**Background**

A site logistics contractor delivers fixings, mortar bags and tools to scaffolds and roofs that its hoists can't reach. Its aviation team wants a hexacopter delivery drone that hovers above the drop point and lowers the load on a rope. Two people bring it by van, set it up and fly it.

**Goals**

- Carry 10 kg and hover laden for 9 minutes, with a fifth of the charge left.
- Give at least 1.8 times the laden weight in thrust, for gusts.
- Lower the load 15 m within 70 seconds, and bring back one that is refused.
- Let go of the load once it stands, with nobody touching it, and never while it hangs. Slings are up to 20 mm thick.
- Let the pilot shed a snagged rope.

**Constraints**

- Volume: 50 a year.
- Parts and labour: no more than €9,000 for each aircraft.
- Mass with batteries, without cargo: up to 30 kg, for two people to lift.
- In the van: up to 1.2 m wide and 800 mm high, with nothing taken off.
- In flight: under 3 m across with the rotors turning, a step in the operator's ground-risk assessment.
- Level landings at 3 g without cargo.
- Outdoor use on dusty sites, in light rain.
- The contractor's chargers serve 44.4 V packs.
- A button on the aircraft must stop rotors and winch without relying on firmware.

The maker is a general machine-building firm with cutting, forming, machining, welding, printing, finishing and electronics shops. Its regular suppliers cast, forge, mould, press, coat, wind springs and lay up composites.

# The design

## What the brief means in newtons and watt-hours

I budget 26 kg without cargo, so 36 kg laden, or 353 N. Each of six rotors carries 59 N in hover. At 1.8 times the weight each must give 106 N.

A 3 g level landing puts 26 × 9.81 × 3 / 4 = 191 N on each of four feet. A full-throttle climb with 10 kg pulls about 210 N on the hook.

## Choices that set the layout

| Question | Taken | Rejected, and why |
|---|---|---|
| Propeller | 772 mm | 600 mm: hover power rises from 4.2 to 5.4 kW, and 9 minutes leave 13 % of the charge |
| Flight packs | Three, 932 Wh | Two hold 622 Wh; the hover alone takes 630 |
| Fold | Sideways, 470 mm from the centre | Half way, at 410 mm: 462 mm of arm and pod would fold into a 410 mm space |
| Winch | On a leg, rope over a central pulley | Drum under the hub: the rope wanders along 86 mm of drum and takes the load off centre |
| Hook | Tongs that the load shuts | Powered latch: needs a battery and radio, or a wire, at the rope's end |
| Plates | Aluminium | Carbon laminate: lighter, but dearer; the mass limit lets cost decide |

## Six rotors that just miss each other

The rotors stand 820 mm from the centre and from their neighbours, which leaves 48 mm between tips. The circle over the tips is 2,412 mm.

Ideal hover power is 2.5 kW for these discs. At 60 % overall that makes 4.2 kW.

| Axis | Needs | Has |
|---|---|---|
| Rotor, hover | 2.3 N m at about 2,500 rpm | 3.5 N m lasting |
| Rotor, full throttle | 5.2 N m for 127 N at 3,770 rpm | 5.5 N m peak |
| Winch, full drum | 98 N × 35.5 mm = 3.5 N m | 6 N m lasting, 12 peak |

Outrunner motors drive the propellers directly. In each, the lower 6001 bearing takes the thrust; the upper one floats on a wave spring. Hinged blades fold for the van, and their 1° rise lets centrifugal pull unbend the necks.

## An arm that folds but flies as one tube

At full thrust the joint sees 127 N × 350 mm = 44 N m. The hinge knuckles span only 17 mm, so the pin's ends would see over 2.6 kN. A threaded sleeve therefore draws the joint's faces together and bridges them. Where it is fluted, at 46 mm outside and 42 inside, it would see 15 MPa even if it carried all the bending, and 7 more from the 2 kN that draws the faces together.

Three turns free the sleeve, and it slides clear. A coiled spring pin gives the friction that holds a folded arm.

The 35 × 32 mm carbon tubes carry 127 N × 668 mm = 85 N m at the root clamp's edge, or 67 MPa. Bonded clamps between two 3 mm plates hold them, with dowels against twisting.

## Legs that carry the heavy boxes

Each 20 × 18 mm leg tube leans 35.5°. If the skids slide freely, 111 N acts across its foot. A brace 371 mm up the leg keeps the bending to 41 N m, or 153 MPa. Without it the tray would be the next support, and the stress would be 221 MPa.

Two packs ride in a case on one leg, some 245 mm out. The winch on the other leg, about 300 mm out, balances them together with the third pack on the tray.

## Rope and hook

The drum takes 30 m of 3 mm rope. A self-locking worm gear holds the load without power. There is no level wind, so the pulley is 14 mm wide for a rope that arrives up to 8° askew. Below it the rope passes a cutter, a home sensor and a bell-mouthed fairlead.

The hook's two links pull the jaw tails together under load, and the tips overlap. Once the load stands, a spring lifts the centre pin and opens the jaws to 27 mm between tips.

## What fifty a year asks of the main pieces

The price aim rules out moulds except where shape or rubber demands them.

| Pieces | Material | Process and its demands |
|---|---|---|
| Hub plates | 7075 | Laser-cut, flat |
| Tray, case plate, winch cheeks, drum flanges | 6061 | Laser-cut, flat |
| Pod floors, brackets, braces, battery lid, hook links | 5052 | Laser-cut; brackets bent round 2 mm |
| Clamps, collars, sockets, pod housings, forks, hook body | 6061 | Milled; rounded inner corners |
| Sleeves, motor bases and bells, drum core, posts | 6061 | Turned, then milled where needed |
| Hinge halves, propeller hubs and caps, hook jaws and guide | 7075 | Turned or milled |
| Motor shafts, drum axle; hook pins | 303 steel; brass | Turned |
| Hull, canopy, battery case, boxes, tees, cradle, lead clamps | PA12 | Powder-printed; no tooling |
| Blades; root boots | PA6-GF30; EPDM | Moulded; the blades' thick necks are fluted |
| Pulley; pads; window and lenses | Acetal; foam; acrylic | Turned; cut; laser-cut |

Bought parts include carbon tubes, motor stators and magnets, 80 A controllers, packs, gearmotor, bearings, avionics, cameras, rope, cutter and fasteners.

## Power, signals and stopping

The three fused packs meet at an anti-spark plug, which is also the isolator. Two heavy leads run from there to a distribution board between the hub plates. Two supply leads and a four-core signal lead run inside each arm. Their coil before the hinge gives 50 mm of slack; a full fold takes 37.

A sealed converter under the tray feeds the winch with 18 V from the flight packs, through a fuse on the distribution board. A pack of its own would keep the winch's current off the flight supply, but the contractor's chargers couldn't serve it. The converter draws about 6 A at peak, beside 95 A for the hover; lowering a load and bringing it back takes under 4 of the 932 Wh.

The stop button shuts a buffer that all six throttle signals and the winch's enable pass, without firmware. The rotors' controllers would notice that only by firmware, so they are bought with an enable input that cuts their gate drivers in hardware. The button shuts that off too, over the fourth core of each arm's signal lead.

## Building and servicing it

1. Fit forks, pulley, hull and distribution board to the lower plate.
2. Thread tees, clamps and winch onto the leg tubes, then bolt the legs into their forks.
3. Build each arm with its motor pod. The controller's plugs are mated outside the tube before the pod goes on.
4. Screw each arm to the lower plate as it is laid in, then close the hub with the upper plate.
5. Add avionics, tray, battery case and packs, then canopy, mast, hook and propellers.

Thumb screws open the battery case, and the tray's pack slides out backwards. Twelve screws free the canopy.

## Check against the brief

| Target | Verdict |
|---|---|
| 10 kg, 9 minutes, a fifth left | To be tested; the estimate leaves about 30 % |
| Thrust 1.8 times weight | To be tested; 6 × 127 / 353 = 2.16 |
| 15 m in 70 s, and back | Met at rated speed: at most 75 turns at 80 rpm, 56 s |
| Releases when standing, holds when hanging | Missed while a turn can slip on the drum; the rest to be tested, with light slings above all |
| 20 mm slings | Met: 27 mm between open tips, about 21 mm inside the shut jaws |
| Shed a snagged rope | Missed until the cutter's decoder has its program, which must fire only after 70 good frames in a row; then to be tested |
| 30 kg | To be weighed; budget 26 kg |
| 1.2 m wide, 800 mm high folded | Met: about 1,040 and 722 mm |
| Under 3 m in flight | Met: 2,412 mm |
| 3 g level landing | To be tested; 153 MPa in the leg tubes |
| Dust, light rain | To be tested |
| 44.4 V packs | Met: the three flight packs are the only ones, and feed the winch through its converter |
| Stop without firmware | Met: the button shuts off the winch's bridge and the rotors' gate drivers in hardware |
| 50 a year, €9,000 | Not costed: suppliers' prices and shop hours must be added up before release; aluminium plates, printed covers and few moulds serve it |

These weak spots stay open:

- A landing on one skid doubles the leg stress to about 306 MPa. The tube's maker must confirm that strength, or the wall must grow thicker.
- The blade necks see an estimated 26 MPa at full thrust, still to be proved in fatigue. A thrown blade can kill: they must pass a spin test with bending, or grow thicker and heavier.
- Cooling air passes through the motors, so dust does too. They must survive a run in site dust, or get a screen over their air slots.
- Without a level wind, the rope may pile up. If a turn slips, the load drops with a jerk and the slack can open the hook over people; a level wind must be added, at some mass, and tested with 10 kg on turns that the empty hook has wound in loosely.

## Rope without a guide, blades without a proof

The model below has no level wind yet. Still to be worked out are a guide that moves 3 mm for each turn of the drum and turns back at both ends of its 86 mm, the guide's drive, and its room on the winch. The level wind, the blades' test and the decoder's program hold up the release, as do the leg tubes' strength, the dust run and the costing.

design.py (build123d, millimetres) builds the pieces and their assembly, and ends with product, the parts list, where each made piece names the folder of its shop programs. Part 1 of 5:

FILE: design.py
"""Six-rotor delivery drone with folding arms, a leg-mounted winch and a self-releasing hook."""

import math
from functools import cache

from build123d import *


# ---- Airframe
ARM_COUNT = 6
DIHEDRAL = 1.5
ROTOR_R = 820
ARM_D, ARM_BORE = 35, 32  # roll-wrapped carbon tube; an outer ply of glass, ground to h9, keeps the carbon off the aluminium
LEG_D, LEG_BORE = 20, 18
SEAT, BOND = 0.05, 0.25  # a clamp's bore over its tube, and a bonded seat's
SLIT = 1.5
LEAD_IN = 0.5
EDGE_BREAK = 0.3  # on the cut edges of the plates that are too large for the tumbler
PITCH = {2: 0.4, 3: 0.5, 4: 0.7, 5: 0.8, 6: 1.0}
CLEAR = {3: 3.4, 4: 4.5, 5: 5.5, 6: 6.6}

# ---- Hub
FLOOR_Z, PLATE_T = 580, 3
DECK_Z, UPPER_INSET = 631, 6  # underside and edge of the upper plate
SEAM_Z = 606
FACE_R, FACE_HALF = 160, 28  # the six faces that the arms leave
RECESS_R, RECESS_HALF = 135, 28  # the six recesses between them
SHELL_WALL, SHELL_GAP, LIP_HEIGHT = 2, 0.3, 11
CROWN_Z, CROWN_R, CANOPY_LEAN = 699, 600, 1.5
SHOULDER, KNEE, NOSE = (78, 691), (109, 665), (170, 633)  # the roof across x
CROWN_RIB = [(26, 20), (26, 0), (39, -11), (37, -95), (46, -103), (47, -121), (55, -121), (57, -82), (66, -77), (67, -32), (55, -21), (53, 2), (35, 20)]  # one each side
CROWN_RIB_RISE, CROWN_RIB_CORNER, CROWN_RIB_EDGE = 2.5, 3, 2
WINDOW_X, WINDOW_LENGTH, WINDOW_HALVES, WINDOW_T = -130, 42, (27, 35), 2
CANOPY_SCREW_Z = 611
HULL_SCREWS = [(sx * x, sy * y) for x, y in ((123, 35), (31, 124)) for sx in (1, -1) for sy in (1, -1)]
BUTTON_Z = 594.5
BOOT_U, BOOT_NECK, BOOT_RIM, BOOT_LENGTH, BOOT_BORE = 160.5, 41.6, 48, 20, 34.2
BOOT_OPENING = 41.2  # with the tube in it, the boot's neck is squeezed by a sixth of its wall
CLAMP_U, CLAMP_LENGTH, CLAMP_WIDTH = 127, 50, 52
CLAMP_GAP = 1  # between the halves of the mast's and the case's clamps
CLAMP_BOLTS, CLAMP_THREAD = [(-17, -21.5), (17, 21.5)], 14  # clear in a half; the other diagonal is tapped
ROOT_DOWEL, DOWEL_PROUD, KEY_PLAY = (5, 12), 2.5, 0.1  # one in each half: it clocks the tube and takes the shear into the plate
PLATE_THREAD = 8  # from the plate's side, in line with the tapped holes
CLAMP_PINCH, CLAMP_COUNTERBORE = [(-6, -21.5), (6, 21.5)], 6  # these shut the halves on the arm while the bond cures
STANDOFF_R, POST_D, POST_THREAD = 95, 8, 9
POWER_BOARD_R, BOARD_T, BOARD_POST = 70, 1.6, 10
POWER_BOARD_HOLES = [(x, side * y) for x, y in ((-62, 36), (0, 72), (62, 36)) for side in (1, -1)]
MAIN_SLOT, MAIN_SLOT_SIZE, MAIN_LEAD_Y, MAIN_LEAD_D = (32, 0), (40, 16), (-11, 11), 8.5  # the main leads under the power board
MAIN_CORE_HOLE = 6  # takes 6 AWG
LEAD_CLAMP_X, LEAD_CLAMP, LEAD_CLAMP_Y, LEAD_CLAMP_SCREWS = 97, (10, 38, 8.5), 6, [(0, -14.5), (0, 14.5)]
DRAIN_D = 4
CABLE_HOLES, CABLE_HOLE_D = [(82, -24), (82, 24)], 15
DAMPERS, DAMPER_HEIGHT, AVIONICS_T = [(x, y) for x in (-29, 29) for y in (-46, 46)], 12, 2
ANTENNAS = [(-92, -88), (92, -88), (-92, 88)]
MAST_U, MAST_TOP = 190, 94
PLUG_WINDOW_R, PLUG_WINDOW = 87, (62, 24)  # room for two fingers over the plugs of each arm

# ---- Folding joint: z runs out along the arm from the hinge pin, x toward the side that the arm folds to
FOLD_U, FOLD_ANGLE = 470, 125.5
PIN_X, PIN_D, PIN_LENGTH, KNUCKLE_R, TONGUE, KNUCKLE_SPAN = 14, 5, 16, 5, 8, 17
RELIEF_X, RELIEF = 2.5, 13.5
SPIGOT_D, HINGE_D, WIRE_BORE = 41.9, 39, 17
THREAD_D, THREAD_ROOT, THREAD_PITCH, THREAD_GROOVE, THREAD_FROM, THREAD_TO = 44.6, 42.2, 3, 1.6, -25, -15  # square thread
THREAD_PLAY, THREAD_START, THREAD_CHAMFER = 0.15, -28, 1.3  # both threads are chamfered at both ends, so that no turn runs out as a fin
INNER_END, OUTER_END, TUBE_STOP, FLANGE_END = -68, 82, 26, 17
SLEEVE_END, SLEEVE_D, SLEEVE_RING_D, SLEEVE_TRAVEL = 23, 48, 52, 43.6
FLUTES, SLEEVE_NOTCHES = 16, 8
RING_Z, RING_BORE, RING_CORD = 20.5, 38.5, 1.5  # in the sleeve's lip, so that it drags on the outer half while the thread is engaged and where the sleeve is parked
WAIST_D, WAIST, WAIST_RAMP = 38, (33, 61), 2  # between the two, the ring passes free over the windows
KEY_SCREW, KEY_SCREW_Z = 2, 68.5
KEY_PIN, KEY_PIN_Z, KEY_PIN_SUNK = (3, 4), -57.5, 0.2  # clocks the inner half on its tube, under the collar
WIRE_CHAMFER = 1
SLACK_R, FOLD_SLACK = 9, (225, 60, 18)  # start, pitch and sixths of a turn: the wires' coil in the inner tube gives 50 mm; a full fold takes 37
PLUG_SLACK = (515, 42, 24)  # their coil in the outer tube gives 90 mm, so that the pod is plugged in outside the tube
COLLAR_D, EAR_WIDTH, EAR_SCREW_R, EAR_END, EAR_FILLET, COLLAR_LEAD_IN = 42, 9, 25.5, 3.5, 3.2, 0.3
INNER_COLLAR, OUTER_COLLAR = 21, 8
INNER_COLLAR_SCREWS, OUTER_COLLAR_SCREWS = (5.5, 15.5), (4,)

# ---- Pod and motor: the origin is where the motor's axis crosses the arm's
POD_OUTLINE = [(52, 16), (42, 30), (27, 35), (-27, 35), (-42, 32), (-52, 25)]
POD_END, POD_BOTTOM, POD_TOP, POD_DECK, POD_FLOOR_T = 52, -22, 17, 3, 2
FLOOR_SCREWS = [(x, y) for x in (-40, 40) for y in (-22, 22)]
POD_DRAIN, POD_LEAD_HOLE, POD_LEAD_HOLE_D = (42, 0), (-40, 0), 7  # the radar's lead comes in here; in the other pods it is a second drain
VENT_X, VENT_Z, VENT_SIZE = (-14, 14), (6, -3, -12), (22, 3)
LENS_SIZE, LENS_Z = (7, 28), -6
SOCKET_D, SOCKET_LENGTH, SOCKET_FLANGE, SOCKET_SPIGOT = 41, 34, 5, 26
SOCKET_FLOOR, SOCKET_WAY = 2, 21
SOCKET_KEY, SOCKET_KEY_Z = 3, 10.5  # a screw from below clocks the pod and keeps it on the tube
SOCKET_SCREWS = [(-21, 12), (21, 12), (-17.5, -17.5), (17.5, -17.5)]
SOCKET_PINCH = [(x, z) for x in (-25, 25) for z in (23, 30)]
RIB_ANGLES, RIB_WIDTH, RIB_FOOT, RIB_CREST, RIB_TOP = (57, 123), 3, 27, 23.5, 16
CONTROLLER, CONTROLLER_SCREWS = (62, 50, 24), [(-22, 0), (22, 0)]
PHASE_SLOT, PHASE_SLOT_SIZE = (34, 0), (23, 9)  # passes the motor's MR60 plug
PHASE_PLUG, PHASE_PLUG_AT, PHASE_LEAD_D, PHASE_PITCH = (26, 20, 8), (3, 14.5), 3.5, 3.8  # MR60, mated
SUPPLY_PLUG, SIGNAL_PLUG, SUPPLY_PLUG_AT = (32, 16, 8), (20, 8, 4), (-106, 0, -2)  # a mated XT60 with the signal plug on it, inside the arm on the controller's straight leads
SUPPLY_LEAD_D, SUPPLY_LEAD_Y, LEAD_NOTCH = 4.5, 3.6, 14  # the leads drop through a notch with the pod's floor; floor and socket cover it
BASE_D, BASE_FLANGE, FIN_TOP, FINS, BASE_SPIGOT, MOTOR_PCD = 92, 20, 23, 48, 34, 44
STATOR_D, STATOR_BORE, STATOR_Z, STATOR_STACK = 81, 36, 24.5, 20
MOTOR_BEARING, BEARING_Z = (12, 28, 8), (14, 41)  # 6001
PRELOAD_SPRING = (27.8, 24.6, 2)  # as fitted under the upper outer ring, which floats; the lower bearing takes the thrust
BELL_D, BELL_BOTTOM, BELL_CEILING, BELL_EDGE, BELL_TOP = 94, 23.5, 51, 53, 59
BELL_SLOTS, SLOT_TOP, SLOT_HEIGHT, SLOT_CUTTER, SLOT_CUTTER_R = 12, 50.6, 5, 20, 50.5
MAGNET_D, MAGNET_BORE, MAGNET_TOP = 91, 82, 45
SHAFT_SEAT, SHAFT_HEAD = 15, 18

# ---- Propeller
PROP_AZIMUTH = (93, 87, 99, 100, 88, 93)
PIVOT_R, PIVOT_D, HUB_T, ROOT_D, ROOT_T = 30, 10, 4, 24, 10
BUSH_D, BUSH_BORE, WASHER_D, WASHER_T, WAVE_GAP, POST_SEAT = 14, 10.05, 20, 0.5, 0.7, 1.5  # a wave spring, drawn as fitted, sets the blade's friction
HUB_BLOCK, HUB_HOLE, PILOT_DEPTH, PIVOT_HOLE, CAP_CHAMFER = (29, 19), 8, 2.3, 5.3, 1
HUB_SCREWS = [(x, y) for x in (-7.5, 7.5) for y in (-13.5, 13.5)]
BLADE_FORWARD, BLADE_BACK = 109.5, 108.5  # a blade folds until its neck meets the hub's block
BLADE_EDGE, NECK_EDGE, NECK_LENGTH, EDGE_CROWN = 0.9, 11.6, 56, 0.05  # crowned land along both edges; it grows toward the root, so that the neck runs into the eye without a step
# Two flutes keep the neck's walls mouldable. They lie in its back, which lift compresses, so that the side in tension is smooth
NECK_FLUTES = [[(5, 9, 0.8), (8.6, 6.2, 6), (10.6, 1.8, 1.2), (64, 1.8), (64, 9), (20, 8, 60)], [(5, -9, 0.8), (19, -8.2, 20), (34, -13, 20), (64, -13), (64, -1.8), (10.6, -1.8, 1.2), (8.6, -6.2, 6)]]
FLUTE_DRAFT, NECK_SKIN, FLUTE_RUN_OUT = 1.5, 3.2, 2.4  # the wall under them at the pivot, and the angle at which it thickens until they end
BLADE_CONE = 1  # the blade rises outward, so that its pull unbends the neck
# From the pivot: station, leading edge (y, z), trailing edge (y, z), thickness.
# The neck bears 15 MPa in laden hover, 15 +- 9 at 15 m/s, and 26 under a pull of 1.6 kN and 66 N of lift at 3850 rpm.
BLADE = [(1, 10.8, 0, -10.8, 0, 11.6), (20, 12, 0.2, -12.6, -0.6, 9.2), (36, 14, 3.5, -22, -5.5, 7.4), (56, 17, 6.5, -34, -12.5, 5.6), (80, 19, 7.5, -40, -17, 4.5),
         (110, 19.5, 7.5, -39, -16, 4.2), (145, 19, 6.5, -34, -12.5, 4), (185, 17.5, 5.5, -29, -9.5, 3.7), (225, 16, 4.5, -25, -7, 3.4), (265, 14, 3, -21, -5.5, 3),
         (300, 12, 1.5, -18.5, -5, 2.7), (324, 10, 0.5, -17, -4.5, 2.4), (338, 6, -1, -17, -5.5, 2.1), (348, -3, -6.5, -19, -9, 1.8), (356, -15, -13, -22, -14, 1.4)]

# ---- Landing gear: in a leg's frame z runs up the tubes from the skid, x outboard
SKID_X, SKID_Z, SKID_LENGTH = 475, 18, 590
LEG_LEAN, LEG_Y, LEG_TOP = 35.5, 57, 644
PAD_D, PAD_BORE, PAD_LENGTH = 36, 19, 125
FITTING_D = 25
TEE_STOP, TEE_TOP, TEE_SCREWS, TEE_SCREW_R, TEE_BOSS = 12, 35, (21, 30), 16, (7, 4.5)
RUNG_S, BRACE_S, SHELF_S = 178, 378, 545
SHELF_LENGTH, SHELF_FOOT, SHELF_SCREW, SHELF_THREAD, SHELF_PINCH, PINCH_R = 24, 16, 9, 8, (6, 18), 17
LEG_SOCKET, LEG_SOCKET_CAP, LEG_TONGUE, TONGUE_HOLE, LEG_SOCKET_SCREW = 26, 6, 10, 4.2, -18
FORK_X, FORK_SIZE, FORK_BASE, FORK_BOLT_Z = 104, (28, 25, 25), 7, 564
FORK_BOLTS, FORK_SCREWS = (-6, 6), (-7, 7)
BRACE_WIDTH, BRACE_T = 12, 3
TRAY_HALF = 66
SADDLE_S, SADDLE_FACE, SADDLE_BACK, SADDLE_SIZE, SADDLE_BOLT = (425, 598), 22, 14, (36, 12), 14

# ---- Winch: the origin is on the drum's axis, x up the leg, y outboard, z toward the front
AXLE_S, AXLE_N, AXLE_D = 427, 90, 10
WINCH_CLAMP_S, WINCH_CLAMP_LENGTH, WINCH_EAR, WINCH_EAR_END, CHEEK_SCREW_N = (404, 440), 16, 10, 38, 33
WINCH_LUG, WINCH_PINCH_EAR = 8, 4.5  # the cheek is screwed to a solid lug; slit and pinch ear lie beside it
CHEEK_R, CHEEK_FOOT, CHEEK_HEAD, CHEEK_BASE = 29, -73, 24, -63
TIE_RODS = [(-66, 18), (-66, -50)]
FLANGE_D, FLANGE_T, DRUM_D, DRUM_FROM, DRUM_LENGTH, DRUM_PCD = 100, 3, 40, -40, 86, 28
DRUM_SET_SCREWS = (9, 18, 74)  # two on the gearmotor's shaft, one on the axle
WOUND_D, ROPE_D, ROPE_OUT, WINCH_TURNS = 74, 3, 20000, 100  # so many turns pay out 20 of the 30 m, layer by layer
FAIRLEAD_D, FAIRLEAD_T, FAIRLEAD_BORE, FAIRLEAD_R = 46, 10, 13, 8  # under the tray
GEAR_PCD, BEARING_PCD, AXLE_BEARING = 54, 32, (10, 19, 5)  # 6800
WORM_OFFSET = 27
PULLEY_R, PULLEY_Z, PULLEY_WIDTH, PULLEY_PIN = 16, 543, 14, 6  # wide enough for the rope's 8 degrees from the drum's ends
PULLEY_SCREWS, SHEET_T = [(-24, 23), (24, 23)], 2

# ---- Hook: the origin is the top pin
HOOK_Z, HOOK_TURN, HOOK_BODY, HOOK_TOP, HOOK_HOME = 209, 152, (17, 13), 20, 166
HOOK_FOOT = (3.5, -6.5)  # it ends above the jaws, which never enter its slot
HOOK_PIN, HOOK_DROP, JAW_TAIL, JAW_TIP, JAW_T, JAW_GAP = 4, 14, (-20, 8), (13.5, -31.5), 3, 0.2
CLAW_LAP = 7.5  # degrees that each tip shuts past the middle, so that a sling lies on both claws
GUIDE_T, GUIDE_WIDTH = 2, 9  # behind the body
EYE_R, EYE_WIRE, EYE_Z, EYE_THREAD = 10.5, 3.6, 41, 8
FERRULE = (6.4, 5.2, 18)  # swaged on the rope under the whipping: it is what the home sensor feels
SPRING_D, SPRING_WIRE, SPRING_COILS, SPRING_FREE, SPRING_Y, ANCHOR_Z, ANCHOR_THREAD = 5, 0.45, 24, 16.5, 14, 9.6, 4

# ---- Boxes and sensors
CASE_S, CASE_SIZE, CASE_WALL, CASE_LID = 501, (134, 161, 103), 2.5, 3
CASE_POSTS, CASE_POST_D = [(x, y) for x in (-62, 62) for y in (-83, 83)], 11
CASE_RAIL_X, CASE_RAIL, RAIL_GROOVE = 52, (14, 4), (2, 1.5)  # a grooved rail beside each post: wide and proud, wide and deep
CASE_VENT, FLOOR_VENT_Y, END_VENT_Y = (32, 6), (12, 24, 36), (12, 24, 56, 68)  # two rows each in the floor and the lower end, where no rain falls
CASE_PLUG_Z, CASE_ANTENNA = 55, (480, -90)
TRAY_PLUG, TRAY_PLUG_X, TRAY_PLUG_SPAN = (10, 22), 58.5, (-21, 10)  # the tray's pack plugs in through the case's floor, ahead of the isolator
PACK_SOCKET, PACK_BEVEL, DIVIDER = (11, 22, 22), 18, (2, 90)  # the bevel lets a pack pass under the arm on its way out
PACK_PLAY, GRIP_X, GRIP_GROOVE, HANDLE = 0.5, 4, (24, 12, 10), (60, 20, 1.2)  # a finger goes down the groove and under the handle
PAD_SIZE, PAD_X, PAD_T, PAD_FITTED = (104, 146), -8, 4, 2.8
BOX_X, BOX_SIZE, BOX_LID, BOX_WALL = 72, (66, 82, 48), 20, 2
BOX_BAND, BOX_SEAM = (0.6, 3.5), 0.5  # a band under the seam, proud and high
BOX_POSTS = [(x, y) for x in (-27, 27) for y in (-35, 35)]
BOX_FEET = [(x, y) for x in (-12, 12) for y in (-22, 22)]
WINCH_BOARD, WINCH_BOARD_Z = (58, 58), 10
WINCH_BOARD_HOLES = [(x, y) for x in (-25, 25) for y in (-25, 25)]
GROMMET_X, GROMMET_Z = (-12, 12), 34
TRAY_PACK_X, TRAY_PACK, TRAY_STRAP_X = -70, (100, 160, 50), (-30, 30)  # the third flight pack; it balances the two in the case
CRADLE_FLOOR, CRADLE_STOP = 3, 30
WINCH_PACK, WINCH_MAT_T = (80, 116, 32), 1  # the winch's power pack: a converter under the tray, below the flight pack
STOP_WALL, STOP_HEIGHT, STOP_WRAP, STOP_PLAY, STOP_SCREWS = 2.5, 9, 12, 0.3, [(57, -35), (57, 35)]
CAMERA, CAMERA_Z, CAMERA_SCREWS, CAMERA_BASE_Y = (94, 36, 27), 561, (-9, 9), -116
CAMERA_HOOD = (44, 34, 4, 17)  # wide at foot and top, high, deep
HOOK_CAMERA_S, CAMERA_POST = 429, 37
RADAR_POST, RADAR, RADAR_PANEL = 11, (58, 60, 16), (44, 8, 1)
RADAR_SCREWS = [(x, y) for x in (-22, 22) for y in (-22, 22)]
SENSOR, CUTTER, SENSOR_BORE, SENSOR_SCREWS = (28, 48, 14), (28, 48, 12), 15, [(0, -19), (0, 19)]  # stacked on the tray round the rope

# ---- Sizes that follow
LOWER_TOP, UPPER_TOP = FLOOR_Z + PLATE_T, DECK_Z + PLATE_T
POWER_BOARD_Z = LOWER_TOP + BOARD_POST
AVIONICS_Z = UPPER_TOP + DAMPER_HEIGHT
CLAMP_HALF = (DECK_Z - LOWER_TOP) / 2
ARM_Z = LOWER_TOP + CLAMP_HALF - CLAMP_U * math.tan(math.radians(DIHEDRAL))  # where the arm axes meet
TUBE_ROOT = CLAMP_U - CLAMP_LENGTH / 2 - 2
INNER_TUBE = FOLD_U - TUBE_STOP - TUBE_ROOT
OUTER_TUBE = ROTOR_R - POD_END - SOCKET_FLOOR - FOLD_U - TUBE_STOP
ROOT_GAP = ROOT_T + 2 * WASHER_T + WAVE_GAP
SIN_LEAN, COS_LEAN = math.sin(math.radians(LEG_LEAN)), math.cos(math.radians(LEG_LEAN))
NEAR_CHEEK, FAR_CHEEK = LEG_Y + WINCH_EAR / 2, -LEG_Y + WINCH_EAR / 2
SHELF_HEEL = Vector(-FITTING_D / 2, 0, 0)
SHELF_SEAT = SHELF_HEEL + Vector(-COS_LEAN, 0, SIN_LEAN) * SHELF_SCREW  # middle of a shelf clamp's level foot

BOTTOM = (Align.CENTER, Align.CENTER, Align.MIN)
TOP = (Align.CENTER, Align.CENTER, Align.MAX)


# ---------------------------------------------------------------- Sketches and features that many pieces use

def half_section(points):
    """The half section (r, z) of a turned piece."""
    with BuildSketch(Plane.XZ) as section:
        Polygon(*points, align=None)
    return section.sketch


def outline(corners, plane=Plane.XY):
    """A polygon through corners (x, y) or (x, y, radius)."""
    with BuildSketch() as shape:
        Polygon(*[c[:2] for c in corners], align=None)
        for radius in sorted({c[2] for c in corners if len(c) == 3}):
            places = [c[:2] for c in corners if c[2:] == (radius,)]
            fillet([v for v in shape.vertices() if any(math.dist(p, (v.X, v.Y)) < 0.001 for p in places)], radius)
    return plane * shape.sketch


def both_sides(half):
    """Corners above the x axis, with their mirror images."""
    return [*half, *[(c[0], -c[1], *c[2:]) for c in reversed(half)]]


def holes(plane, points, d, depth):
    with Locations(plane), Locations(*points):
        Cylinder(d / 2, depth, align=TOP, mode=Mode.SUBTRACT)


def tapped(plane, points, d, depth):
    """Blind threads, with their core holes three pitches deeper."""
    holes(plane, points, d, depth)
    holes(plane, points, d - PITCH[d], depth + 3 * PITCH[d])


def lead_in(plane, d, size=LEAD_IN, points=((0, 0),)):
    with Locations(plane), Locations(*points):
        Cone(d / 2, d / 2 + size, size, align=TOP, mode=Mode.SUBTRACT)


def break_rims(plate):
    """Chamfers a flat plate's outline on both faces."""
    faces = plate.faces().sort_by(Axis.Z)
    chamfer([*faces[0].outer_wire().edges(), *faces[-1].outer_wire().edges()], EDGE_BREAK)


def level(z):
    return Plane.XY.offset(z)


def under(z):
    """A face that looks down, with x and y as in plan but for the sign of y."""
    return Plane((0, 0, z), x_dir=(1, 0, 0), z_dir=(0, 0, -1))


def flank(y):
    """A face that looks toward +y, with the coordinates (z, x)."""
    return Plane((0, y, 0), x_dir=(0, 0, 1), z_dir=(0, 1, 0))


def polar(r, angle):
    return r * math.cos(math.radians(angle)), r * math.sin(math.radians(angle))


def circle_of(pcd, count, start=0):
    return [polar(pcd / 2, start + 360 * k / count) for k in range(count)]


def eared_ring(d, ears, width):
    """A ring's outside with ears along x, each given by the x of its end."""
    with BuildSketch() as ring:
        Circle(d / 2)
        for end in ears:
            with Locations((end / 2, 0)):
                RectangleRounded(abs(end), width, 1)
        fillet([v for v in ring.vertices() if abs(abs(v.Y) - width / 2) < 0.01 and abs(math.hypot(v.X, v.Y) - d / 2) < 0.01], EAR_FILLET)
    return ring.sketch


def pinch_holes(points, width, d=3):
    """Screws across a slit at y = 0, at (z, x): clear in the near ear, tapped in the far one."""
    holes(flank(width / 2), points, d, width)
    holes(flank(width / 2), points, CLEAR[d], width / 2)


def slit(x0, x1, z0, z1):
    with Locations(((x0 + x1) / 2, 0, (z0 + z1) / 2)):
        Box(x1 - x0, SLIT, z1 - z0, mode=Mode.SUBTRACT)


def on_leg(s, n=0):
    """The x and z of a place on the +x leg."""
    return SKID_X - s * SIN_LEAN + n * COS_LEAN, SKID_Z + s * COS_LEAN + n * SIN_LEAN


BRACE_X, BRACE_Z = on_leg(BRACE_S - SHELF_LENGTH / 2 + SHELF_SEAT.Z, SHELF_SEAT.X)
TRAY_X, TRAY_Z = on_leg(SHELF_S - SHELF_LENGTH / 2 + SHELF_SEAT.Z, SHELF_SEAT.X)


# ---------------------------------------------------------------- Hub

ARMS = [Pos(0, 0, ARM_Z) * Rot(0, 0, 60 * k) * Rot(0, -DIHEDRAL, 0) for k in range(ARM_COUNT)]


@cache
def hub_plan(inset, z=0):
    """The six-lobed plan of hull and canopy, so far inside their skin."""
    face, recess, lean = Vector(FACE_R, FACE_HALF), Vector(RECESS_R, -RECESS_HALF).rotate(Axis.Z, 30), []
    side = (face - recess).normalized().rotate(Axis.Z, 90)
    for corner, normal in ((face, Vector(1, 0)), (recess, Vector(*polar(1, 30)))):
        lean.append(corner - (normal + side) * (inset / (1 + normal.dot(side))))
    lobe = both_sides([(lean[0].X, lean[0].Y, max(10 - inset, 3)), (lean[1].X, lean[1].Y, 14 + inset)])
    lobe = [lobe[2], lobe[3], lobe[0], lobe[1]]
    return outline([(*tuple(Vector(x, y).rotate(Axis.Z, 60 * k))[:2], r) for k in range(ARM_COUNT) for x, y, r in lobe], level(z))


def about_hub(points):
    return [tuple(Vector(*p).rotate(Axis.Z, 60 * k))[:2] for k in range(ARM_COUNT) for p in points]


LOWER_BOLTS, UPPER_BOLTS = (about_hub([(CLAMP_U + side * x, y) for x, y in CLAMP_BOLTS]) for side in (1, -1))
STANDOFFS, ROOT_DOWELS = circle_of(2 * STANDOFF_R, ARM_COUNT, 30), circle_of(2 * CLAMP_U, ARM_COUNT)
PLUG_WINDOWS = [Rot(0, 0, 60 * k) * Pos(PLUG_WINDOW_R, 0) * Rot(0, 0, 90) for k in range(ARM_COUNT)]
LEAD_HOLES = [*CABLE_HOLES, polar(PLUG_WINDOW_R, 300)]
FORK_TOPS = [(sx * (FORK_X + x), sy * LEG_Y) for sx in (1, -1) for sy in (1, -1) for x in FORK_SCREWS]
PULLEY_TOPS = [(-PULLEY_R + x, side * y) for side in (1, -1) for x, y in PULLEY_SCREWS]
LEAD_CLAMP_TOPS = [(LEAD_CLAMP_X + x, y) for x, y in LEAD_CLAMP_SCREWS]
CAMERA_TOPS = [(x, CAMERA_BASE_Y) for x in CAMERA_SCREWS]


def canopy_screw_planes():
    """On the skin, in the middle of each flank of the six lobes."""
    face, recess = Vector(FACE_R, FACE_HALF), Vector(RECESS_R, -RECESS_HALF).rotate(Axis.Z, 30)
    middle, side = (face + recess) / 2, (face - recess).normalized().rotate(Axis.Z, 90)
    return [Plane(Vector(middle.X, s * middle.Y, CANOPY_SCREW_Z).rotate(Axis.Z, 60 * k), x_dir=(0, 0, 1), z_dir=Vector(side.X, s * side.Y).rotate(Axis.Z, 60 * k))
            for k in range(ARM_COUNT) for s in (1, -1)]


def arm_openings():
    """The six openings that hull and canopy share, round the boots' necks."""
    with BuildPart() as opening:
        with BuildSketch(Plane.YZ.offset(BOOT_U - 12)):
            RectangleRounded(BOOT_OPENING, BOOT_OPENING, 9.1)
        extrude(amount=20)
    return [arm * opening.part for arm in ARMS]


def make_lower_plate():
    with BuildPart() as plate:
        extrude(hub_plan(SHELL_WALL + SHELL_GAP), PLATE_T)
        break_rims(plate)
        top = level(PLATE_T)
        holes(top, LOWER_BOLTS + UPPER_BOLTS + FORK_TOPS + PULLEY_TOPS, CLEAR[4], PLATE_T)
        holes(top, STANDOFFS + POWER_BOARD_HOLES + HULL_SCREWS + CAMERA_TOPS + LEAD_CLAMP_TOPS, CLEAR[3], PLATE_T)
        holes(top, ANTENNAS, CLEAR[6], PLATE_T)
        holes(top, ROOT_DOWELS, ROOT_DOWEL[0] + KEY_PLAY, PLATE_T)
        holes(top, LEAD_HOLES, CABLE_HOLE_D, PLATE_T)
        with BuildSketch():  # the main leads come up here
            with Locations(MAIN_SLOT):
                SlotOverall(*MAIN_SLOT_SIZE, rotation=90)
        extrude(amount=PLATE_T, mode=Mode.SUBTRACT)
    return plate.part


def make_upper_plate():
    with BuildPart() as plate:
        extrude(hub_plan(UPPER_INSET), PLATE_T)
        top = level(PLATE_T)
        holes(top, LOWER_BOLTS + UPPER_BOLTS, CLEAR[4], PLATE_T)
        holes(top, STANDOFFS, CLEAR[3], PLATE_T)
        holes(top, DAMPERS, 7, PLATE_T)
        holes(top, ROOT_DOWELS, ROOT_DOWEL[0] + KEY_PLAY, PLATE_T)
        with BuildSketch():  # windows over the board and its plugs
            RectangleRounded(84, 64, 12)
            with Locations(*PLUG_WINDOWS):
                SlotOverall(*PLUG_WINDOW)
        extrude(amount=PLATE_T, mode=Mode.SUBTRACT)
    return plate.part


def make_avionics_tray():
    with BuildPart() as tray:
        with BuildSketch():
            RectangleRounded(76, 110, 9)
        extrude(amount=AVIONICS_T)
        holes(level(AVIONICS_T), DAMPERS, 7, AVIONICS_T)
    return tray.part


ROOT_BORE = Plane.YZ.rotated((0, -DIHEDRAL, 0))


def make_root_clamp():
    """Half of an arm's root clamp; turned over, it is the other half. The halves shut face to face round the bonded tube, so that no bolt crushes it."""
    with BuildPart() as clamp:
        with BuildSketch(level(-CLAMP_HALF)):
            RectangleRounded(CLAMP_LENGTH, CLAMP_WIDTH, 3)
        extrude(amount=CLAMP_HALF)
        with Locations(ROOT_BORE):
            Cylinder((ARM_D + BOND) / 2, 2 * CLAMP_LENGTH, mode=Mode.SUBTRACT)
        holes(level(0), [(0, 0)], ROOT_DOWEL[0] - 0.02, CLAMP_HALF)
        holes(level(0), CLAMP_BOLTS, CLEAR[4], CLAMP_HALF)
        tapped(level(0), [(-x, y) for x, y in CLAMP_BOLTS], 4, CLAMP_THREAD)
        tapped(under(-CLAMP_HALF), CLAMP_BOLTS, 4, PLATE_THREAD)
        holes(level(0), CLAMP_PINCH, CLEAR[3], CLAMP_HALF)
        holes(level(CLAMP_COUNTERBORE - CLAMP_HALF), CLAMP_PINCH, CLAMP_COUNTERBORE, CLAMP_COUNTERBORE)
        tapped(level(0), [(-x, y) for x, y in CLAMP_PINCH], 3, POST_THREAD)
    return clamp.part


def make_lead_clamp():
    """Half of the clamp that keeps the pull on the main leads off their solder; z = 0 is the parting."""
    length, width, height = LEAD_CLAMP
    with BuildPart() as clamp:
        with BuildSketch():
            RectangleRounded(length, width, 2)
        extrude(amount=height)
        holes(Plane.YZ.offset(length / 2), [(-LEAD_CLAMP_Y, 0), (LEAD_CLAMP_Y, 0)], MAIN_LEAD_D - 0.3, length)
        holes(level(height), LEAD_CLAMP_SCREWS, CLEAR[3], height)
    return clamp.part


def post_profile(d, length):
    return [(d / 2 - 0.4, length), (d / 2, length - 0.4), (d / 2, 0.4), (d / 2 - 0.4, 0)]


def tapped_post(length, thread):
    with BuildPart() as post:
        revolve(half_section([(0, length), *post_profile(POST_D, length), (0, 0)]), Axis.Z)
        if length > 20:
            tapped(level(length), [(0, 0)], thread, POST_THREAD)
            tapped(under(0), [(0, 0)], thread, POST_THREAD)
        else:
            holes(level(length), [(0, 0)], thread, length)
    return post.part


def make_hub_standoff():
    return tapped_post(2 * CLAMP_HALF, 3)


def make_board_post():
    return tapped_post(BOARD_POST, 3)


def make_hull():
    """The black band under the canopy. Its lip takes the canopy's screws; z = 0 is the hub's floor."""
    seam = SEAM_Z - FLOOR_Z
    down = Pos(0, 0, -FLOOR_Z)
    with BuildPart() as hull:
        extrude(hub_plan(0), seam)
        extrude(hub_plan(SHELL_WALL + 2 * SHELL_GAP, seam), LIP_HEIGHT)
        extrude(hub_plan(SHELL_WALL), seam - 3, mode=Mode.SUBTRACT)
        extrude(hub_plan(2 * SHELL_WALL + 2 * SHELL_GAP), seam + LIP_HEIGHT, mode=Mode.SUBTRACT)
        with Locations(*[down * plane.location for plane in canopy_screw_planes()]):
            with Locations((0, 0, -SHELL_WALL - 1)):
                Cylinder(4, 5.5, align=TOP)
            Cylinder(2.3 / 2, 9.5, align=TOP, mode=Mode.SUBTRACT)
        with BuildSketch(level(PLATE_T)):  # feet on the lower plate
            for x, y in HULL_SCREWS:
                with Locations(Pos(x, y) * Rot(0, 0, 60 * round((math.degrees(math.atan2(y, x)) - 30) / 60) + 30)):
                    Circle(4.5)
                    Rectangle(14, 9, align=(Align.MIN, Align.CENTER))
            add(hub_plan(1), mode=Mode.INTERSECT)
        extrude(amount=8)
        holes(level(PLATE_T + 8), HULL_SCREWS, 2.3, 8)
        add([down * opening for opening in arm_openings()], mode=Mode.SUBTRACT)
        holes(Plane.XZ.offset(RECESS_R), [(0, BUTTON_Z - FLOOR_Z)], 10.3, 6)
    return hull.part


@cache
def roof(drop, depth=130):
    """What lies under the canopy's roof, lowered by drop: its section across x, swept over the length."""
    with BuildSketch(Plane.XZ) as section:
        with BuildLine():
            right = [(x, z - drop * k) for (x, z), k in zip((SHOULDER, KNEE, NOSE), (1.15, 1.25, 1.15))]
            left = [(-x, z) for x, z in right]
            ThreePointArc(left[0], (0, CROWN_Z - drop), right[0])
            Polyline(*right, (NOSE[0], CROWN_Z - depth), (-NOSE[0], CROWN_Z - depth), *left[::-1])
        make_face()
        fillet([v for v in section.vertices() if abs(abs(v.X) - SHOULDER[0]) < 0.1], 9)
        fillet([v for v in section.vertices() if abs(abs(v.X) - KNEE[0]) < 0.1], 12)
    sweep_axis = Axis((0, 0, CROWN_Z - CROWN_R), (1, 0, 0))
    return Solid.revolve(section.sketch.face().rotate(sweep_axis, -22), 44, sweep_axis)


def canopy_body(inset, bottom):
    with BuildPart() as body:
        extrude(hub_plan(inset, bottom), CROWN_Z + 10 - bottom, taper=CANOPY_LEAN)
        add(roof(inset), mode=Mode.INTERSECT)
        walls = [f for f in body.faces() if abs(f.normal_at().Z) < 0.1]
        fillet([e for f in walls for e in f.edges() if min(v.Z for v in e.vertices()) > SEAM_Z + 10], 5 - inset)
    return body.part


def crown_ribs():
    """The two notched ribs that run forward over the crown."""
    with BuildPart() as ribs:
        for side in (1, -1):
            extrude(outline([(side * x, y, CROWN_RIB_CORNER) for x, y in CROWN_RIB[::side]], level(KNEE[1])), 60, dir=(0, 0, 1))
        add(roof(-CROWN_RIB_RISE), mode=Mode.INTERSECT)
        fillet([e for f in ribs.faces() if f.normal_at().Z > 0.5 for e in f.outer_wire().edges()], CROWN_RIB_EDGE)
    return ribs.part


def window_plane():
    slope = (KNEE[1] - NOSE[1]) / (NOSE[0] - KNEE[0])
    return Plane((WINDOW_X, 0, KNEE[1] + slope * (WINDOW_X + KNEE[0]) + 0.4), x_dir=(1, 0, slope), z_dir=(-slope, 0, 1))


def window_outline(grow, plane=Plane.XY):
    x, (low, high) = WINDOW_LENGTH / 2 + grow, WINDOW_HALVES
    return outline(both_sides([(x, high + grow, 4 + grow), (-x, low + grow, 4 + grow)]), plane)


def make_canopy():
    """z = 0 is the floor, as for the roof's sizes."""
    pane = window_plane()
    with BuildPart() as canopy:
        add(canopy_body(0, SEAM_Z))
        add(crown_ribs())
        add(canopy_body(SHELL_WALL, SEAM_Z - 1), mode=Mode.SUBTRACT)
        extrude(window_outline(1.5, pane), -5)
        extrude(window_outline(0.2, pane), -WINDOW_T, mode=Mode.SUBTRACT)
        extrude(window_outline(-2.5, pane), -8, mode=Mode.SUBTRACT)
        add(arm_openings(), mode=Mode.SUBTRACT)
        with Locations(*canopy_screw_planes()):
            Cylinder(3.3 / 2, 8, mode=Mode.SUBTRACT)
    return canopy.part


def make_window():
    with BuildPart() as window:
        extrude(window_outline(0), WINDOW_T)
    return window.part


def make_root_boot():
    """Seals an arm into hull and canopy; z runs out along the arm from the hub's face."""
    with BuildPart() as boot:
        with BuildSketch(level(-5)):
            RectangleRounded(BOOT_NECK, BOOT_NECK, 9.3)
        extrude(amount=5)
        with BuildSketch():
            RectangleRounded(BOOT_RIM, BOOT_RIM, 11)
        extrude(amount=3.5)
        fillet(boot.edges().group_by(Axis.Z)[-1], 1.5)
        for z, size, radius in ((3.5, 43, 10), (8, 40, 13), (14, 38, 16.5), (BOOT_LENGTH, 37.2, 18)):
            with BuildSketch(level(z)):
                RectangleRounded(size, size, radius)
        loft()
        holes(level(BOOT_LENGTH), [(0, 0)], BOOT_BORE, BOOT_LENGTH + 5)
    return boot.part


def make_power_board():
    with BuildPart() as board:
        with BuildSketch() as plan:
            RegularPolygon(POWER_BOARD_R, ARM_COUNT, major_radius=False, rotation=30)
            fillet(plan.vertices(), 5)
        extrude(amount=BOARD_T)
        holes(level(BOARD_T), POWER_BOARD_HOLES, 3.2, BOARD_T)
        holes(level(BOARD_T), [(MAIN_SLOT[0], y) for y in MAIN_LEAD_Y], MAIN_CORE_HOLE, BOARD_T)
    return board.part


MAST_CLAMP_LENGTH, MAST_CLAMP_TOP, MAST_CLAMP_SCREW, MAST_CLAMP_EAR = 18, 25, 26, 4.5
MAST_SPIGOT, MAST_FLAT, MAST_FLAT_Z = (6, 6.5), (0.6, 3.5), -3.5  # a set screw on the flat keys the compass to the arm


def mast_clamp_half(height, flat):
    """y points away from the parting, z along the arm."""
    reach, r = MAST_CLAMP_SCREW + EAR_END, ARM_D / 2 + 3.5
    with BuildPart() as half:
        with BuildSketch() as section:
            if flat:
                RectangleRounded(2 * r - 2, 2 * height, 3)
            else:
                Circle(r)
            Rectangle(2 * reach, 2 * MAST_CLAMP_EAR)
            fillet([v for v in section.vertices() if abs(v.Y - MAST_CLAMP_EAR) < 0.01 and abs(v.X) < r], EAR_FILLET)
            Circle((ARM_D + SEAT) / 2, mode=Mode.SUBTRACT)
            with Locations((0, CLAMP_GAP / 2)):
                Rectangle(100, 100, align=(Align.CENTER, Align.MAX), mode=Mode.SUBTRACT)
        extrude(amount=MAST_CLAMP_LENGTH / 2, both=True)
        holes(flank(MAST_CLAMP_EAR), [(0, -MAST_CLAMP_SCREW), (0, MAST_CLAMP_SCREW)], CLEAR[3] if flat else 3, MAST_CLAMP_EAR)
        if flat:
            holes(flank(height), [(0, 0)], MAST_SPIGOT[0], height)
            holes(level(MAST_CLAMP_LENGTH / 2), [(0, height + MAST_FLAT_Z)], 3, MAST_CLAMP_LENGTH / 2)
    return half.part


def make_mast_saddle():
    return mast_clamp_half(MAST_CLAMP_TOP, True)


def make_mast_cap():
    return mast_clamp_half(0, False)


MAST_SPIGOT_R = MAST_SPIGOT[0] / 2 - 0.025
MAST_FOOT_PROFILE = [(MAST_SPIGOT_R - 0.4, -MAST_SPIGOT[1]), (MAST_SPIGOT_R, 0.4 - MAST_SPIGOT[1]), (MAST_SPIGOT_R, 0), (4.5, 0), (6, 4), (6, 12), (4.5, 26), (4, 26.5)]
MAST_HEAD_PROFILE = [(3, 0), (3.5, 0.5), (3.5, 3), (7, 8), (14, 8), (14, 10)]
MAST_ROD_D, MAST_FOOT_DEPTH, MAST_HEAD_DEPTH = 4, 16, 7


def make_mast_foot():
    """Rod, head and puck are bonded on in a jig, with the puck's arrow toward the flat."""
    with BuildPart() as foot:
        revolve(half_section([(0, -MAST_SPIGOT[1]), *MAST_FOOT_PROFILE, (0, MAST_FOOT_PROFILE[-1][1])]), Axis.Z)
        with Locations((MAST_SPIGOT[0] - MAST_FLAT[0], 0, MAST_FLAT_Z)):
            Box(MAST_SPIGOT[0], MAST_SPIGOT[0], MAST_FLAT[1], mode=Mode.SUBTRACT)
        holes(level(MAST_FOOT_PROFILE[-1][1]), [(0, 0)], MAST_ROD_D + 0.1, MAST_FOOT_DEPTH)
    return foot.part


def make_mast_head():
    with BuildPart() as head:
        revolve(half_section([(0, 0), *MAST_HEAD_PROFILE, (0, 10)]), Axis.Z)
        holes(under(0), [(0, 0)], MAST_ROD_D + 0.1, MAST_HEAD_DEPTH)
    return head.part


# ---------------------------------------------------------------- Folding joint

TUBE_SEAT_R = (ARM_D + BOND) / 2
KNUCKLE_END = KNUCKLE_R + 0.5  # the turned blanks run so far past the joint's face
INNER_HINGE_OUTSIDE = [(HINGE_D / 2 - 0.5, INNER_END), (HINGE_D / 2, INNER_END + 0.5), (HINGE_D / 2, THREAD_FROM), (SPIGOT_D / 2, THREAD_FROM), (THREAD_D / 2, THREAD_FROM + THREAD_CHAMFER),
                       (THREAD_D / 2, THREAD_TO - THREAD_CHAMFER), (SPIGOT_D / 2, THREAD_TO), (SPIGOT_D / 2, KNUCKLE_END)]
INNER_HINGE_BORE = [(TUBE_SEAT_R + LEAD_IN, INNER_END), (TUBE_SEAT_R, INNER_END + LEAD_IN), (TUBE_SEAT_R, -TUBE_STOP), (ARM_BORE / 2, -TUBE_STOP), (ARM_BORE / 2, -RELIEF - 6),
                    (WIRE_BORE / 2 + 1, -RELIEF - 6), (WIRE_BORE / 2, -RELIEF - 5), (WIRE_BORE / 2, KNUCKLE_END)]
OUTER_HINGE_OUTSIDE = [(HINGE_D / 2 - 0.5, OUTER_END), (HINGE_D / 2, OUTER_END - 0.5), (HINGE_D / 2, FLANGE_END), (SPIGOT_D / 2, FLANGE_END), (SPIGOT_D / 2, -KNUCKLE_END)]
OUTER_HINGE_WAIST = [(HINGE_D / 2, WAIST[1] + WAIST_RAMP), (WAIST_D / 2, WAIST[1]), (WAIST_D / 2, WAIST[0]), (HINGE_D / 2, WAIST[0] - WAIST_RAMP)]
OUTER_HINGE_BORE = [(r, -z) for r, z in INNER_HINGE_BORE[2:]]
OUTER_HINGE_BORE[:0] = [(TUBE_SEAT_R + LEAD_IN, OUTER_END), (TUBE_SEAT_R, OUTER_END - LEAD_IN)]
RING_GROOVE_D, RING_GROOVE_WIDTH = 41.4, 2  # squeezes the cord by a fifth
INNER_SLIT, OUTER_SLIT = 20, 14
OVAL_WIDTH, INNER_WINDOW, OUTER_WINDOW, SOCKET_WINDOW = 10, (-37, 16), (47, 27), (24.5, 13)  # middle and length


def cut_knuckles(side, spans):
    """Faces a hinge half that lies on that side of the joint, and leaves it knuckles between the y of each span."""
    with BuildPart() as waste:
        revolve(half_section([(0, 0), (WIRE_BORE / 2 + WIRE_CHAMFER, 0), (WIRE_BORE / 2 - 1, side * (WIRE_CHAMFER + 1)), (0, side * (WIRE_CHAMFER + 1))]), Axis.Z)
        with Locations((0, 0, -side * 10)):
            Box(60, 60, 20)
        with Locations((RELIEF_X + 15, 0, 0)):
            Box(30, 60, 2 * RELIEF)
        for low, high in spans:
            with BuildSketch(flank(low)):
                with Locations((0, PIN_X)):
                    Circle(KNUCKLE_R)
                    with Locations((side * 10, 0)):
                        Rectangle(20, 2 * KNUCKLE_R)
            extrude(amount=high - low, mode=Mode.SUBTRACT)
    return waste.part


def oval_windows(z, length):
    for angle in (45, 135, 225, 315):
        with BuildSketch(Plane((*polar(10, angle), z), x_dir=(0, 0, 1), z_dir=(*polar(1, angle), 0))) as window:
            SlotOverall(length, OVAL_WIDTH)
        extrude(window.sketch, 15, mode=Mode.SUBTRACT)


MALE_START = THREAD_START - THREAD_GROOVE + 0.05  # the loaded flanks all but touch


def thread_groove(inner, outer, start, turns):
    """The turns of a right-handed square groove whose lower flank begins at that z."""
    section = half_section([(inner, start), (outer, start), (outer, start + THREAD_GROOVE), (inner, start + THREAD_GROOVE)]).face()
    turn = Solid.sweep(section, Wire([Edge.make_helix(THREAD_PITCH, THREAD_PITCH, inner, (0, 0, start))]), is_frenet=True)
    for k in range(turns):
        add(Pos(0, 0, k * THREAD_PITCH) * turn, mode=Mode.SUBTRACT)


def make_inner_hinge():
    with BuildPart() as hinge:
        revolve(half_section(INNER_HINGE_OUTSIDE + INNER_HINGE_BORE[::-1]), Axis.Z)
        thread_groove(THREAD_ROOT / 2, THREAD_D / 2 + 1, MALE_START, 5)
        add(cut_knuckles(-1, [(-KNUCKLE_SPAN / 2, -TONGUE / 2 - 0.1), (TONGUE / 2 + 0.1, KNUCKLE_SPAN / 2)]), mode=Mode.SUBTRACT)
        holes(flank(KNUCKLE_SPAN / 2), [(0, PIN_X)], PIN_D - 0.03, KNUCKLE_SPAN)
        holes(flank(HINGE_D / 2), [(KEY_PIN_Z, 0)], KEY_PIN[0] - 0.02, HINGE_D / 2)
        oval_windows(*INNER_WINDOW)
        with Locations((0, -HINGE_D / 2, INNER_END)):
            Box(SLIT, 8, INNER_SLIT, align=BOTTOM, mode=Mode.SUBTRACT)
    return hinge.part


def make_outer_hinge():
    with BuildPart() as hinge:
        revolve(half_section(OUTER_HINGE_OUTSIDE + OUTER_HINGE_BORE[::-1]), Axis.Z)
        revolve(half_section(OUTER_HINGE_WAIST), Axis.Z, mode=Mode.SUBTRACT)
        add(cut_knuckles(1, [(-TONGUE / 2, TONGUE / 2)]), mode=Mode.SUBTRACT)
        holes(flank(TONGUE / 2), [(0, PIN_X)], PIN_D - 0.02, TONGUE)  # the coiled pin springs against this eye, and its friction keeps a folded arm where it is put
        oval_windows(*OUTER_WINDOW)
        holes(Plane.YZ.offset(HINGE_D / 2), [(0, KEY_SCREW_Z)], KEY_SCREW, HINGE_D)
        with Locations((0, -HINGE_D / 2, OUTER_END)):
            Box(SLIT, 8, OUTER_SLIT, align=TOP, mode=Mode.SUBTRACT)
    return hinge.part


NUT_BORE, NUT_ROOT, NUT_RELIEF, NUT_END = THREAD_ROOT + 2 * THREAD_PLAY, THREAD_D + 2 * THREAD_PLAY, 45.1, THREAD_TO + 1.5 * THREAD_PITCH
SLEEVE_RING_END, SLEEVE_CONE_END, FLUTE_FROM, FLUTE_CUTTER, FLUTE_DEPTH = -13, -8, -6, 8, 1  # the wall is nowhere under 2 mm between thread and shoulder
SLEEVE_OUTSIDE = [(SLEEVE_D / 2 - 2.5, SLEEVE_END), (SLEEVE_D / 2, SLEEVE_END - 6), (SLEEVE_D / 2, SLEEVE_CONE_END), (SLEEVE_RING_D / 2, SLEEVE_RING_END),
                  (SLEEVE_RING_D / 2, THREAD_FROM + 1), (SLEEVE_RING_D / 2 - 1, THREAD_FROM)]

SLEEVE_BORE = [(NUT_RELIEF / 2, THREAD_FROM), (NUT_BORE / 2, THREAD_FROM + THREAD_CHAMFER), (NUT_BORE / 2, THREAD_TO - THREAD_CHAMFER), (NUT_RELIEF / 2, THREAD_TO),
               (NUT_RELIEF / 2, NUT_END), (NUT_BORE / 2, NUT_END), (SPIGOT_D / 2 + 0.06, NUT_END + 0.6), (SPIGOT_D / 2 + 0.06, FLANGE_END), (HINGE_D / 2 + 0.4, FLANGE_END),
               (HINGE_D / 2 + 0.1, FLANGE_END + 0.9), (HINGE_D / 2 + 0.1, SLEEVE_END)]
NOTCH_CUTTER, NOTCH_DEPTH = 6, 1.2


def make_lock_sleeve():
    """Thread and O-ring are greased; two hands on the ring draw the faces together with about 2 kN."""
    with BuildPart() as sleeve:
        revolve(half_section(SLEEVE_OUTSIDE + SLEEVE_BORE), Axis.Z)
        thread_groove(NUT_BORE / 2 - 0.2, NUT_ROOT / 2, THREAD_START, 5)
        with Locations((0, 0, RING_Z)):
            Cylinder(RING_GROOVE_D / 2, RING_GROOVE_WIDTH, mode=Mode.SUBTRACT)
        with Locations(level(FLUTE_FROM)), PolarLocations(SLEEVE_D / 2 + FLUTE_CUTTER / 2 - FLUTE_DEPTH, FLUTES):
            Cylinder(FLUTE_CUTTER / 2, 40, align=BOTTOM, mode=Mode.SUBTRACT)
        with Locations(level(FLUTE_FROM)), PolarLocations(SLEEVE_RING_D / 2 + NOTCH_CUTTER / 2 - NOTCH_DEPTH, SLEEVE_NOTCHES, 180 / FLUTES):
            Cylinder(NOTCH_CUTTER / 2, 20, align=TOP, mode=Mode.SUBTRACT)
    return sleeve.part


def pinch_collar(length, screws):
    with BuildPart() as collar:
        extrude(eared_ring(COLLAR_D, [EAR_SCREW_R + EAR_END], EAR_WIDTH), length)
        holes(level(length), [(0, 0)], HINGE_D + SEAT, length)
        lead_in(level(length), HINGE_D + SEAT, COLLAR_LEAD_IN)
        lead_in(under(0), HINGE_D + SEAT, COLLAR_LEAD_IN)
        slit(0, COLLAR_D, 0, length)
        pinch_holes([(z, EAR_SCREW_R) for z in screws], EAR_WIDTH)
    return collar.part


def make_inner_collar():
    return pinch_collar(INNER_COLLAR, INNER_COLLAR_SCREWS)


def make_outer_collar():
    return pinch_collar(OUTER_COLLAR, OUTER_COLLAR_SCREWS)


# ---------------------------------------------------------------- Pod, motor and propeller

SOCKET_SLIT = 18


def make_pod_socket():
    """Grips the arm's end; z runs in along the arm from the pod's face, y is up."""
    with BuildPart() as socket:
        with BuildSketch():
            with Locations((0, 1)):
                RectangleRounded(56, 46, 7)
        extrude(amount=SOCKET_FLANGE)
        extrude(eared_ring(SOCKET_D, [-28, 28], EAR_WIDTH), SOCKET_LENGTH)
        with BuildSketch() as ribs:
            Circle(SOCKET_D / 2)
            for angle in RIB_ANGLES:
                Rectangle(RIB_FOOT, RIB_WIDTH, rotation=angle, align=(Align.MIN, Align.CENTER))
            fillet([v for v in ribs.vertices() if v.Y > 1 and abs(math.hypot(v.X, v.Y) - SOCKET_D / 2) < 0.01], EAR_FILLET)
        extrude(amount=RIB_TOP)
        for angle in RIB_ANGLES:
            rib = Plane((0, 0, 0), x_dir=(*polar(1, angle), 0), z_dir=(*polar(1, angle - 90), 0))
            extrude(outline([(RIB_FOOT, SOCKET_FLANGE), (RIB_FOOT, RIB_TOP), (RIB_CREST, RIB_TOP)], rib), RIB_WIDTH, both=True, mode=Mode.SUBTRACT)
        Cylinder(SOCKET_SPIGOT / 2 - 0.03, 3, align=TOP)
        holes(level(SOCKET_LENGTH), [(0, 0)], ARM_D + SEAT, SOCKET_LENGTH - SOCKET_FLOOR)
        lead_in(level(SOCKET_LENGTH), ARM_D + SEAT)
        holes(level(SOCKET_FLOOR), [(0, 0)], SOCKET_WAY, 5)
        holes(level(SOCKET_FLANGE), SOCKET_SCREWS, CLEAR[3], SOCKET_FLANGE)
        slit(-30, 30, SOCKET_LENGTH - SOCKET_SLIT, SOCKET_LENGTH)
        pinch_holes([(z, x) for x, z in SOCKET_PINCH], EAR_WIDTH)
        holes(Plane.XZ.offset(SOCKET_D / 2), [(0, SOCKET_KEY_Z)], SOCKET_KEY, SOCKET_D / 2)
        oval_windows(*SOCKET_WINDOW)
    return socket.part


def pod_plan(z):
    return outline(both_sides([(x, y, 3) for x, y in POD_OUTLINE]), level(z))


MOTOR_SCREWS = circle_of(MOTOR_PCD, 4)


def phase_slot(z, depth):
    with BuildSketch(level(z)) as slot:
        with Locations(PHASE_SLOT):
            SlotOverall(*PHASE_SLOT_SIZE, rotation=90)
    extrude(slot.sketch, -depth, mode=Mode.SUBTRACT)


def make_pod_housing():
    height, ceiling = POD_TOP - POD_BOTTOM, POD_TOP - POD_DECK
    with BuildPart() as pod:
        extrude(pod_plan(POD_BOTTOM), height)
        with BuildSketch(level(POD_BOTTOM)):  # room for the controller, the lamp and the wires
            RectangleRounded(70, 62, 7.5)
            with Locations((1.75, 0)):
                RectangleRounded(95.5, 30, 7.5)
        extrude(amount=ceiling - POD_BOTTOM, mode=Mode.SUBTRACT)
        holes(level(POD_TOP), [(0, 0)], BASE_SPIGOT + 0.06, POD_DECK)
        lead_in(level(POD_TOP), BASE_SPIGOT + 0.06)
        holes(level(POD_TOP), MOTOR_SCREWS, CLEAR[4], POD_DECK)
        phase_slot(POD_TOP, POD_DECK)
        tapped(under(POD_BOTTOM), FLOOR_SCREWS, 3, 7)
        inner_face = Plane((-POD_END, 0, 0), x_dir=(0, -1, 0), z_dir=(-1, 0, 0))
        holes(inner_face, [(0, 0)], SOCKET_SPIGOT, 8)
        lead_in(inner_face, SOCKET_SPIGOT)
        with Locations((-POD_END, 0, 0)):
            Box(16, LEAD_NOTCH, -POD_BOTTOM, align=TOP, mode=Mode.SUBTRACT)
        tapped(inner_face, SOCKET_SCREWS, 3, 6)
        with BuildSketch(Plane.XZ):
            with Locations(*[(x, z) for x in VENT_X for z in VENT_Z]):
                SlotOverall(*VENT_SIZE)
        extrude(amount=40, both=True, mode=Mode.SUBTRACT)
        with BuildSketch(Plane.YZ.offset(POD_END)):
            with Locations((0, LENS_Z)):
                SlotOverall(LENS_SIZE[1] + 0.2, LENS_SIZE[0] + 0.2, rotation=90)
        extrude(amount=-3, mode=Mode.SUBTRACT)
    return pod.part


def make_pod_floor():
    with BuildPart() as floor:
        extrude(pod_plan(0), POD_FLOOR_T)
        holes(level(POD_FLOOR_T), FLOOR_SCREWS + CONTROLLER_SCREWS, CLEAR[3], POD_FLOOR_T)
        holes(level(POD_FLOOR_T), [POD_DRAIN], DRAIN_D, POD_FLOOR_T)
        holes(level(POD_FLOOR_T), [POD_LEAD_HOLE], POD_LEAD_HOLE_D, POD_FLOOR_T)
    return floor.part


def make_lamp_lens():
    with BuildPart() as lens:
        with BuildSketch():
            SlotOverall(LENS_SIZE[1], LENS_SIZE[0])
        extrude(amount=3)
    return lens.part


BASE_TOP = BEARING_Z[1] + MOTOR_BEARING[2]
FLOATING_SEAT_R, SPRING_SEAT_Z = MOTOR_BEARING[1] / 2 + 0.01, BEARING_Z[1] - PRELOAD_SPRING[2]
BEARING_SEAT_R, BASE_STEP_R, FIN_ROOT_R, FIN_SLOT = MOTOR_BEARING[1] / 2 - 0.01, 27, 42, 2.5
BASE_OUTSIDE = [(STATOR_BORE / 2 - 0.53, BASE_TOP), (STATOR_BORE / 2 - 0.03, BASE_TOP - 0.5), (STATOR_BORE / 2 - 0.03, STATOR_Z), (BASE_STEP_R, STATOR_Z), (BASE_STEP_R, FIN_TOP),
                (BASE_D / 2, FIN_TOP), (BASE_D / 2, POD_TOP), (BASE_SPIGOT / 2, POD_TOP), (BASE_SPIGOT / 2, BEARING_Z[0] + 0.5), (BASE_SPIGOT / 2 - 0.5, BEARING_Z[0])]
BASE_BORE = [(FLOATING_SEAT_R + LEAD_IN, BASE_TOP), (FLOATING_SEAT_R, BASE_TOP - LEAD_IN), (FLOATING_SEAT_R, SPRING_SEAT_Z), (12.5, SPRING_SEAT_Z), (12.5, BEARING_Z[0] + MOTOR_BEARING[2]),
             (BEARING_SEAT_R, BEARING_Z[0] + MOTOR_BEARING[2]), (BEARING_SEAT_R, BEARING_Z[0] + LEAD_IN), (BEARING_SEAT_R + LEAD_IN, BEARING_Z[0])]


def make_motor_base():
    with BuildPart() as base:
        revolve(half_section(BASE_OUTSIDE + BASE_BORE[::-1]), Axis.Z)
        with BuildSketch(level(BASE_FLANGE)):  # room for the end windings, and the air's way in
            Circle(FIN_ROOT_R)
            Circle(BASE_STEP_R, mode=Mode.SUBTRACT)
            with PolarLocations(BASE_D / 2 - 2, FINS):
                Rectangle(8, FIN_SLOT)
        extrude(amount=FIN_TOP - BASE_FLANGE, mode=Mode.SUBTRACT)
        holes(level(STATOR_Z), MOTOR_SCREWS, 4, STATOR_Z - POD_TOP)
        phase_slot(BASE_FLANGE, BASE_FLANGE - POD_TOP)
    return base.part


BELL_OUTSIDE = [(21, BELL_TOP), (BELL_D / 2 - 0.6, BELL_EDGE + 0.4), (BELL_D / 2, BELL_EDGE - 0.4), (BELL_D / 2, BELL_BOTTOM + 0.3), (BELL_D / 2 - 0.3, BELL_BOTTOM)]
BELL_BORE = [(MAGNET_D / 2 + 0.43, BELL_BOTTOM), (MAGNET_D / 2 + 0.03, BELL_BOTTOM + 0.4), (MAGNET_D / 2 + 0.03, MAGNET_TOP), (MAGNET_D / 2 - 1.5, MAGNET_TOP), (MAGNET_D / 2 - 1.5, BELL_CEILING),
             (SHAFT_SEAT / 2, BELL_CEILING), (SHAFT_SEAT / 2, BELL_TOP - LEAD_IN), (SHAFT_SEAT / 2 + LEAD_IN, BELL_TOP)]


def make_motor_bell():
    """With its magnets and shaft in, it is balanced to G2.5 by dabs of epoxy putty under the crown."""
    with BuildPart() as bell:
        revolve(half_section(BELL_OUTSIDE + BELL_BORE), Axis.Z)
        with Locations(level(SLOT_TOP)), PolarLocations(SLOT_CUTTER_R, BELL_SLOTS):
            Cylinder(SLOT_CUTTER / 2, SLOT_HEIGHT, align=TOP, mode=Mode.SUBTRACT)
        holes(level(BELL_TOP), HUB_SCREWS, 3, BELL_TOP - BELL_CEILING)
    return bell.part


SHAFT_END, JOURNAL_R, SHAFT_SEAT_R = BEARING_Z[0] + 0.3, MOTOR_BEARING[0] / 2, SHAFT_SEAT / 2 + 0.02
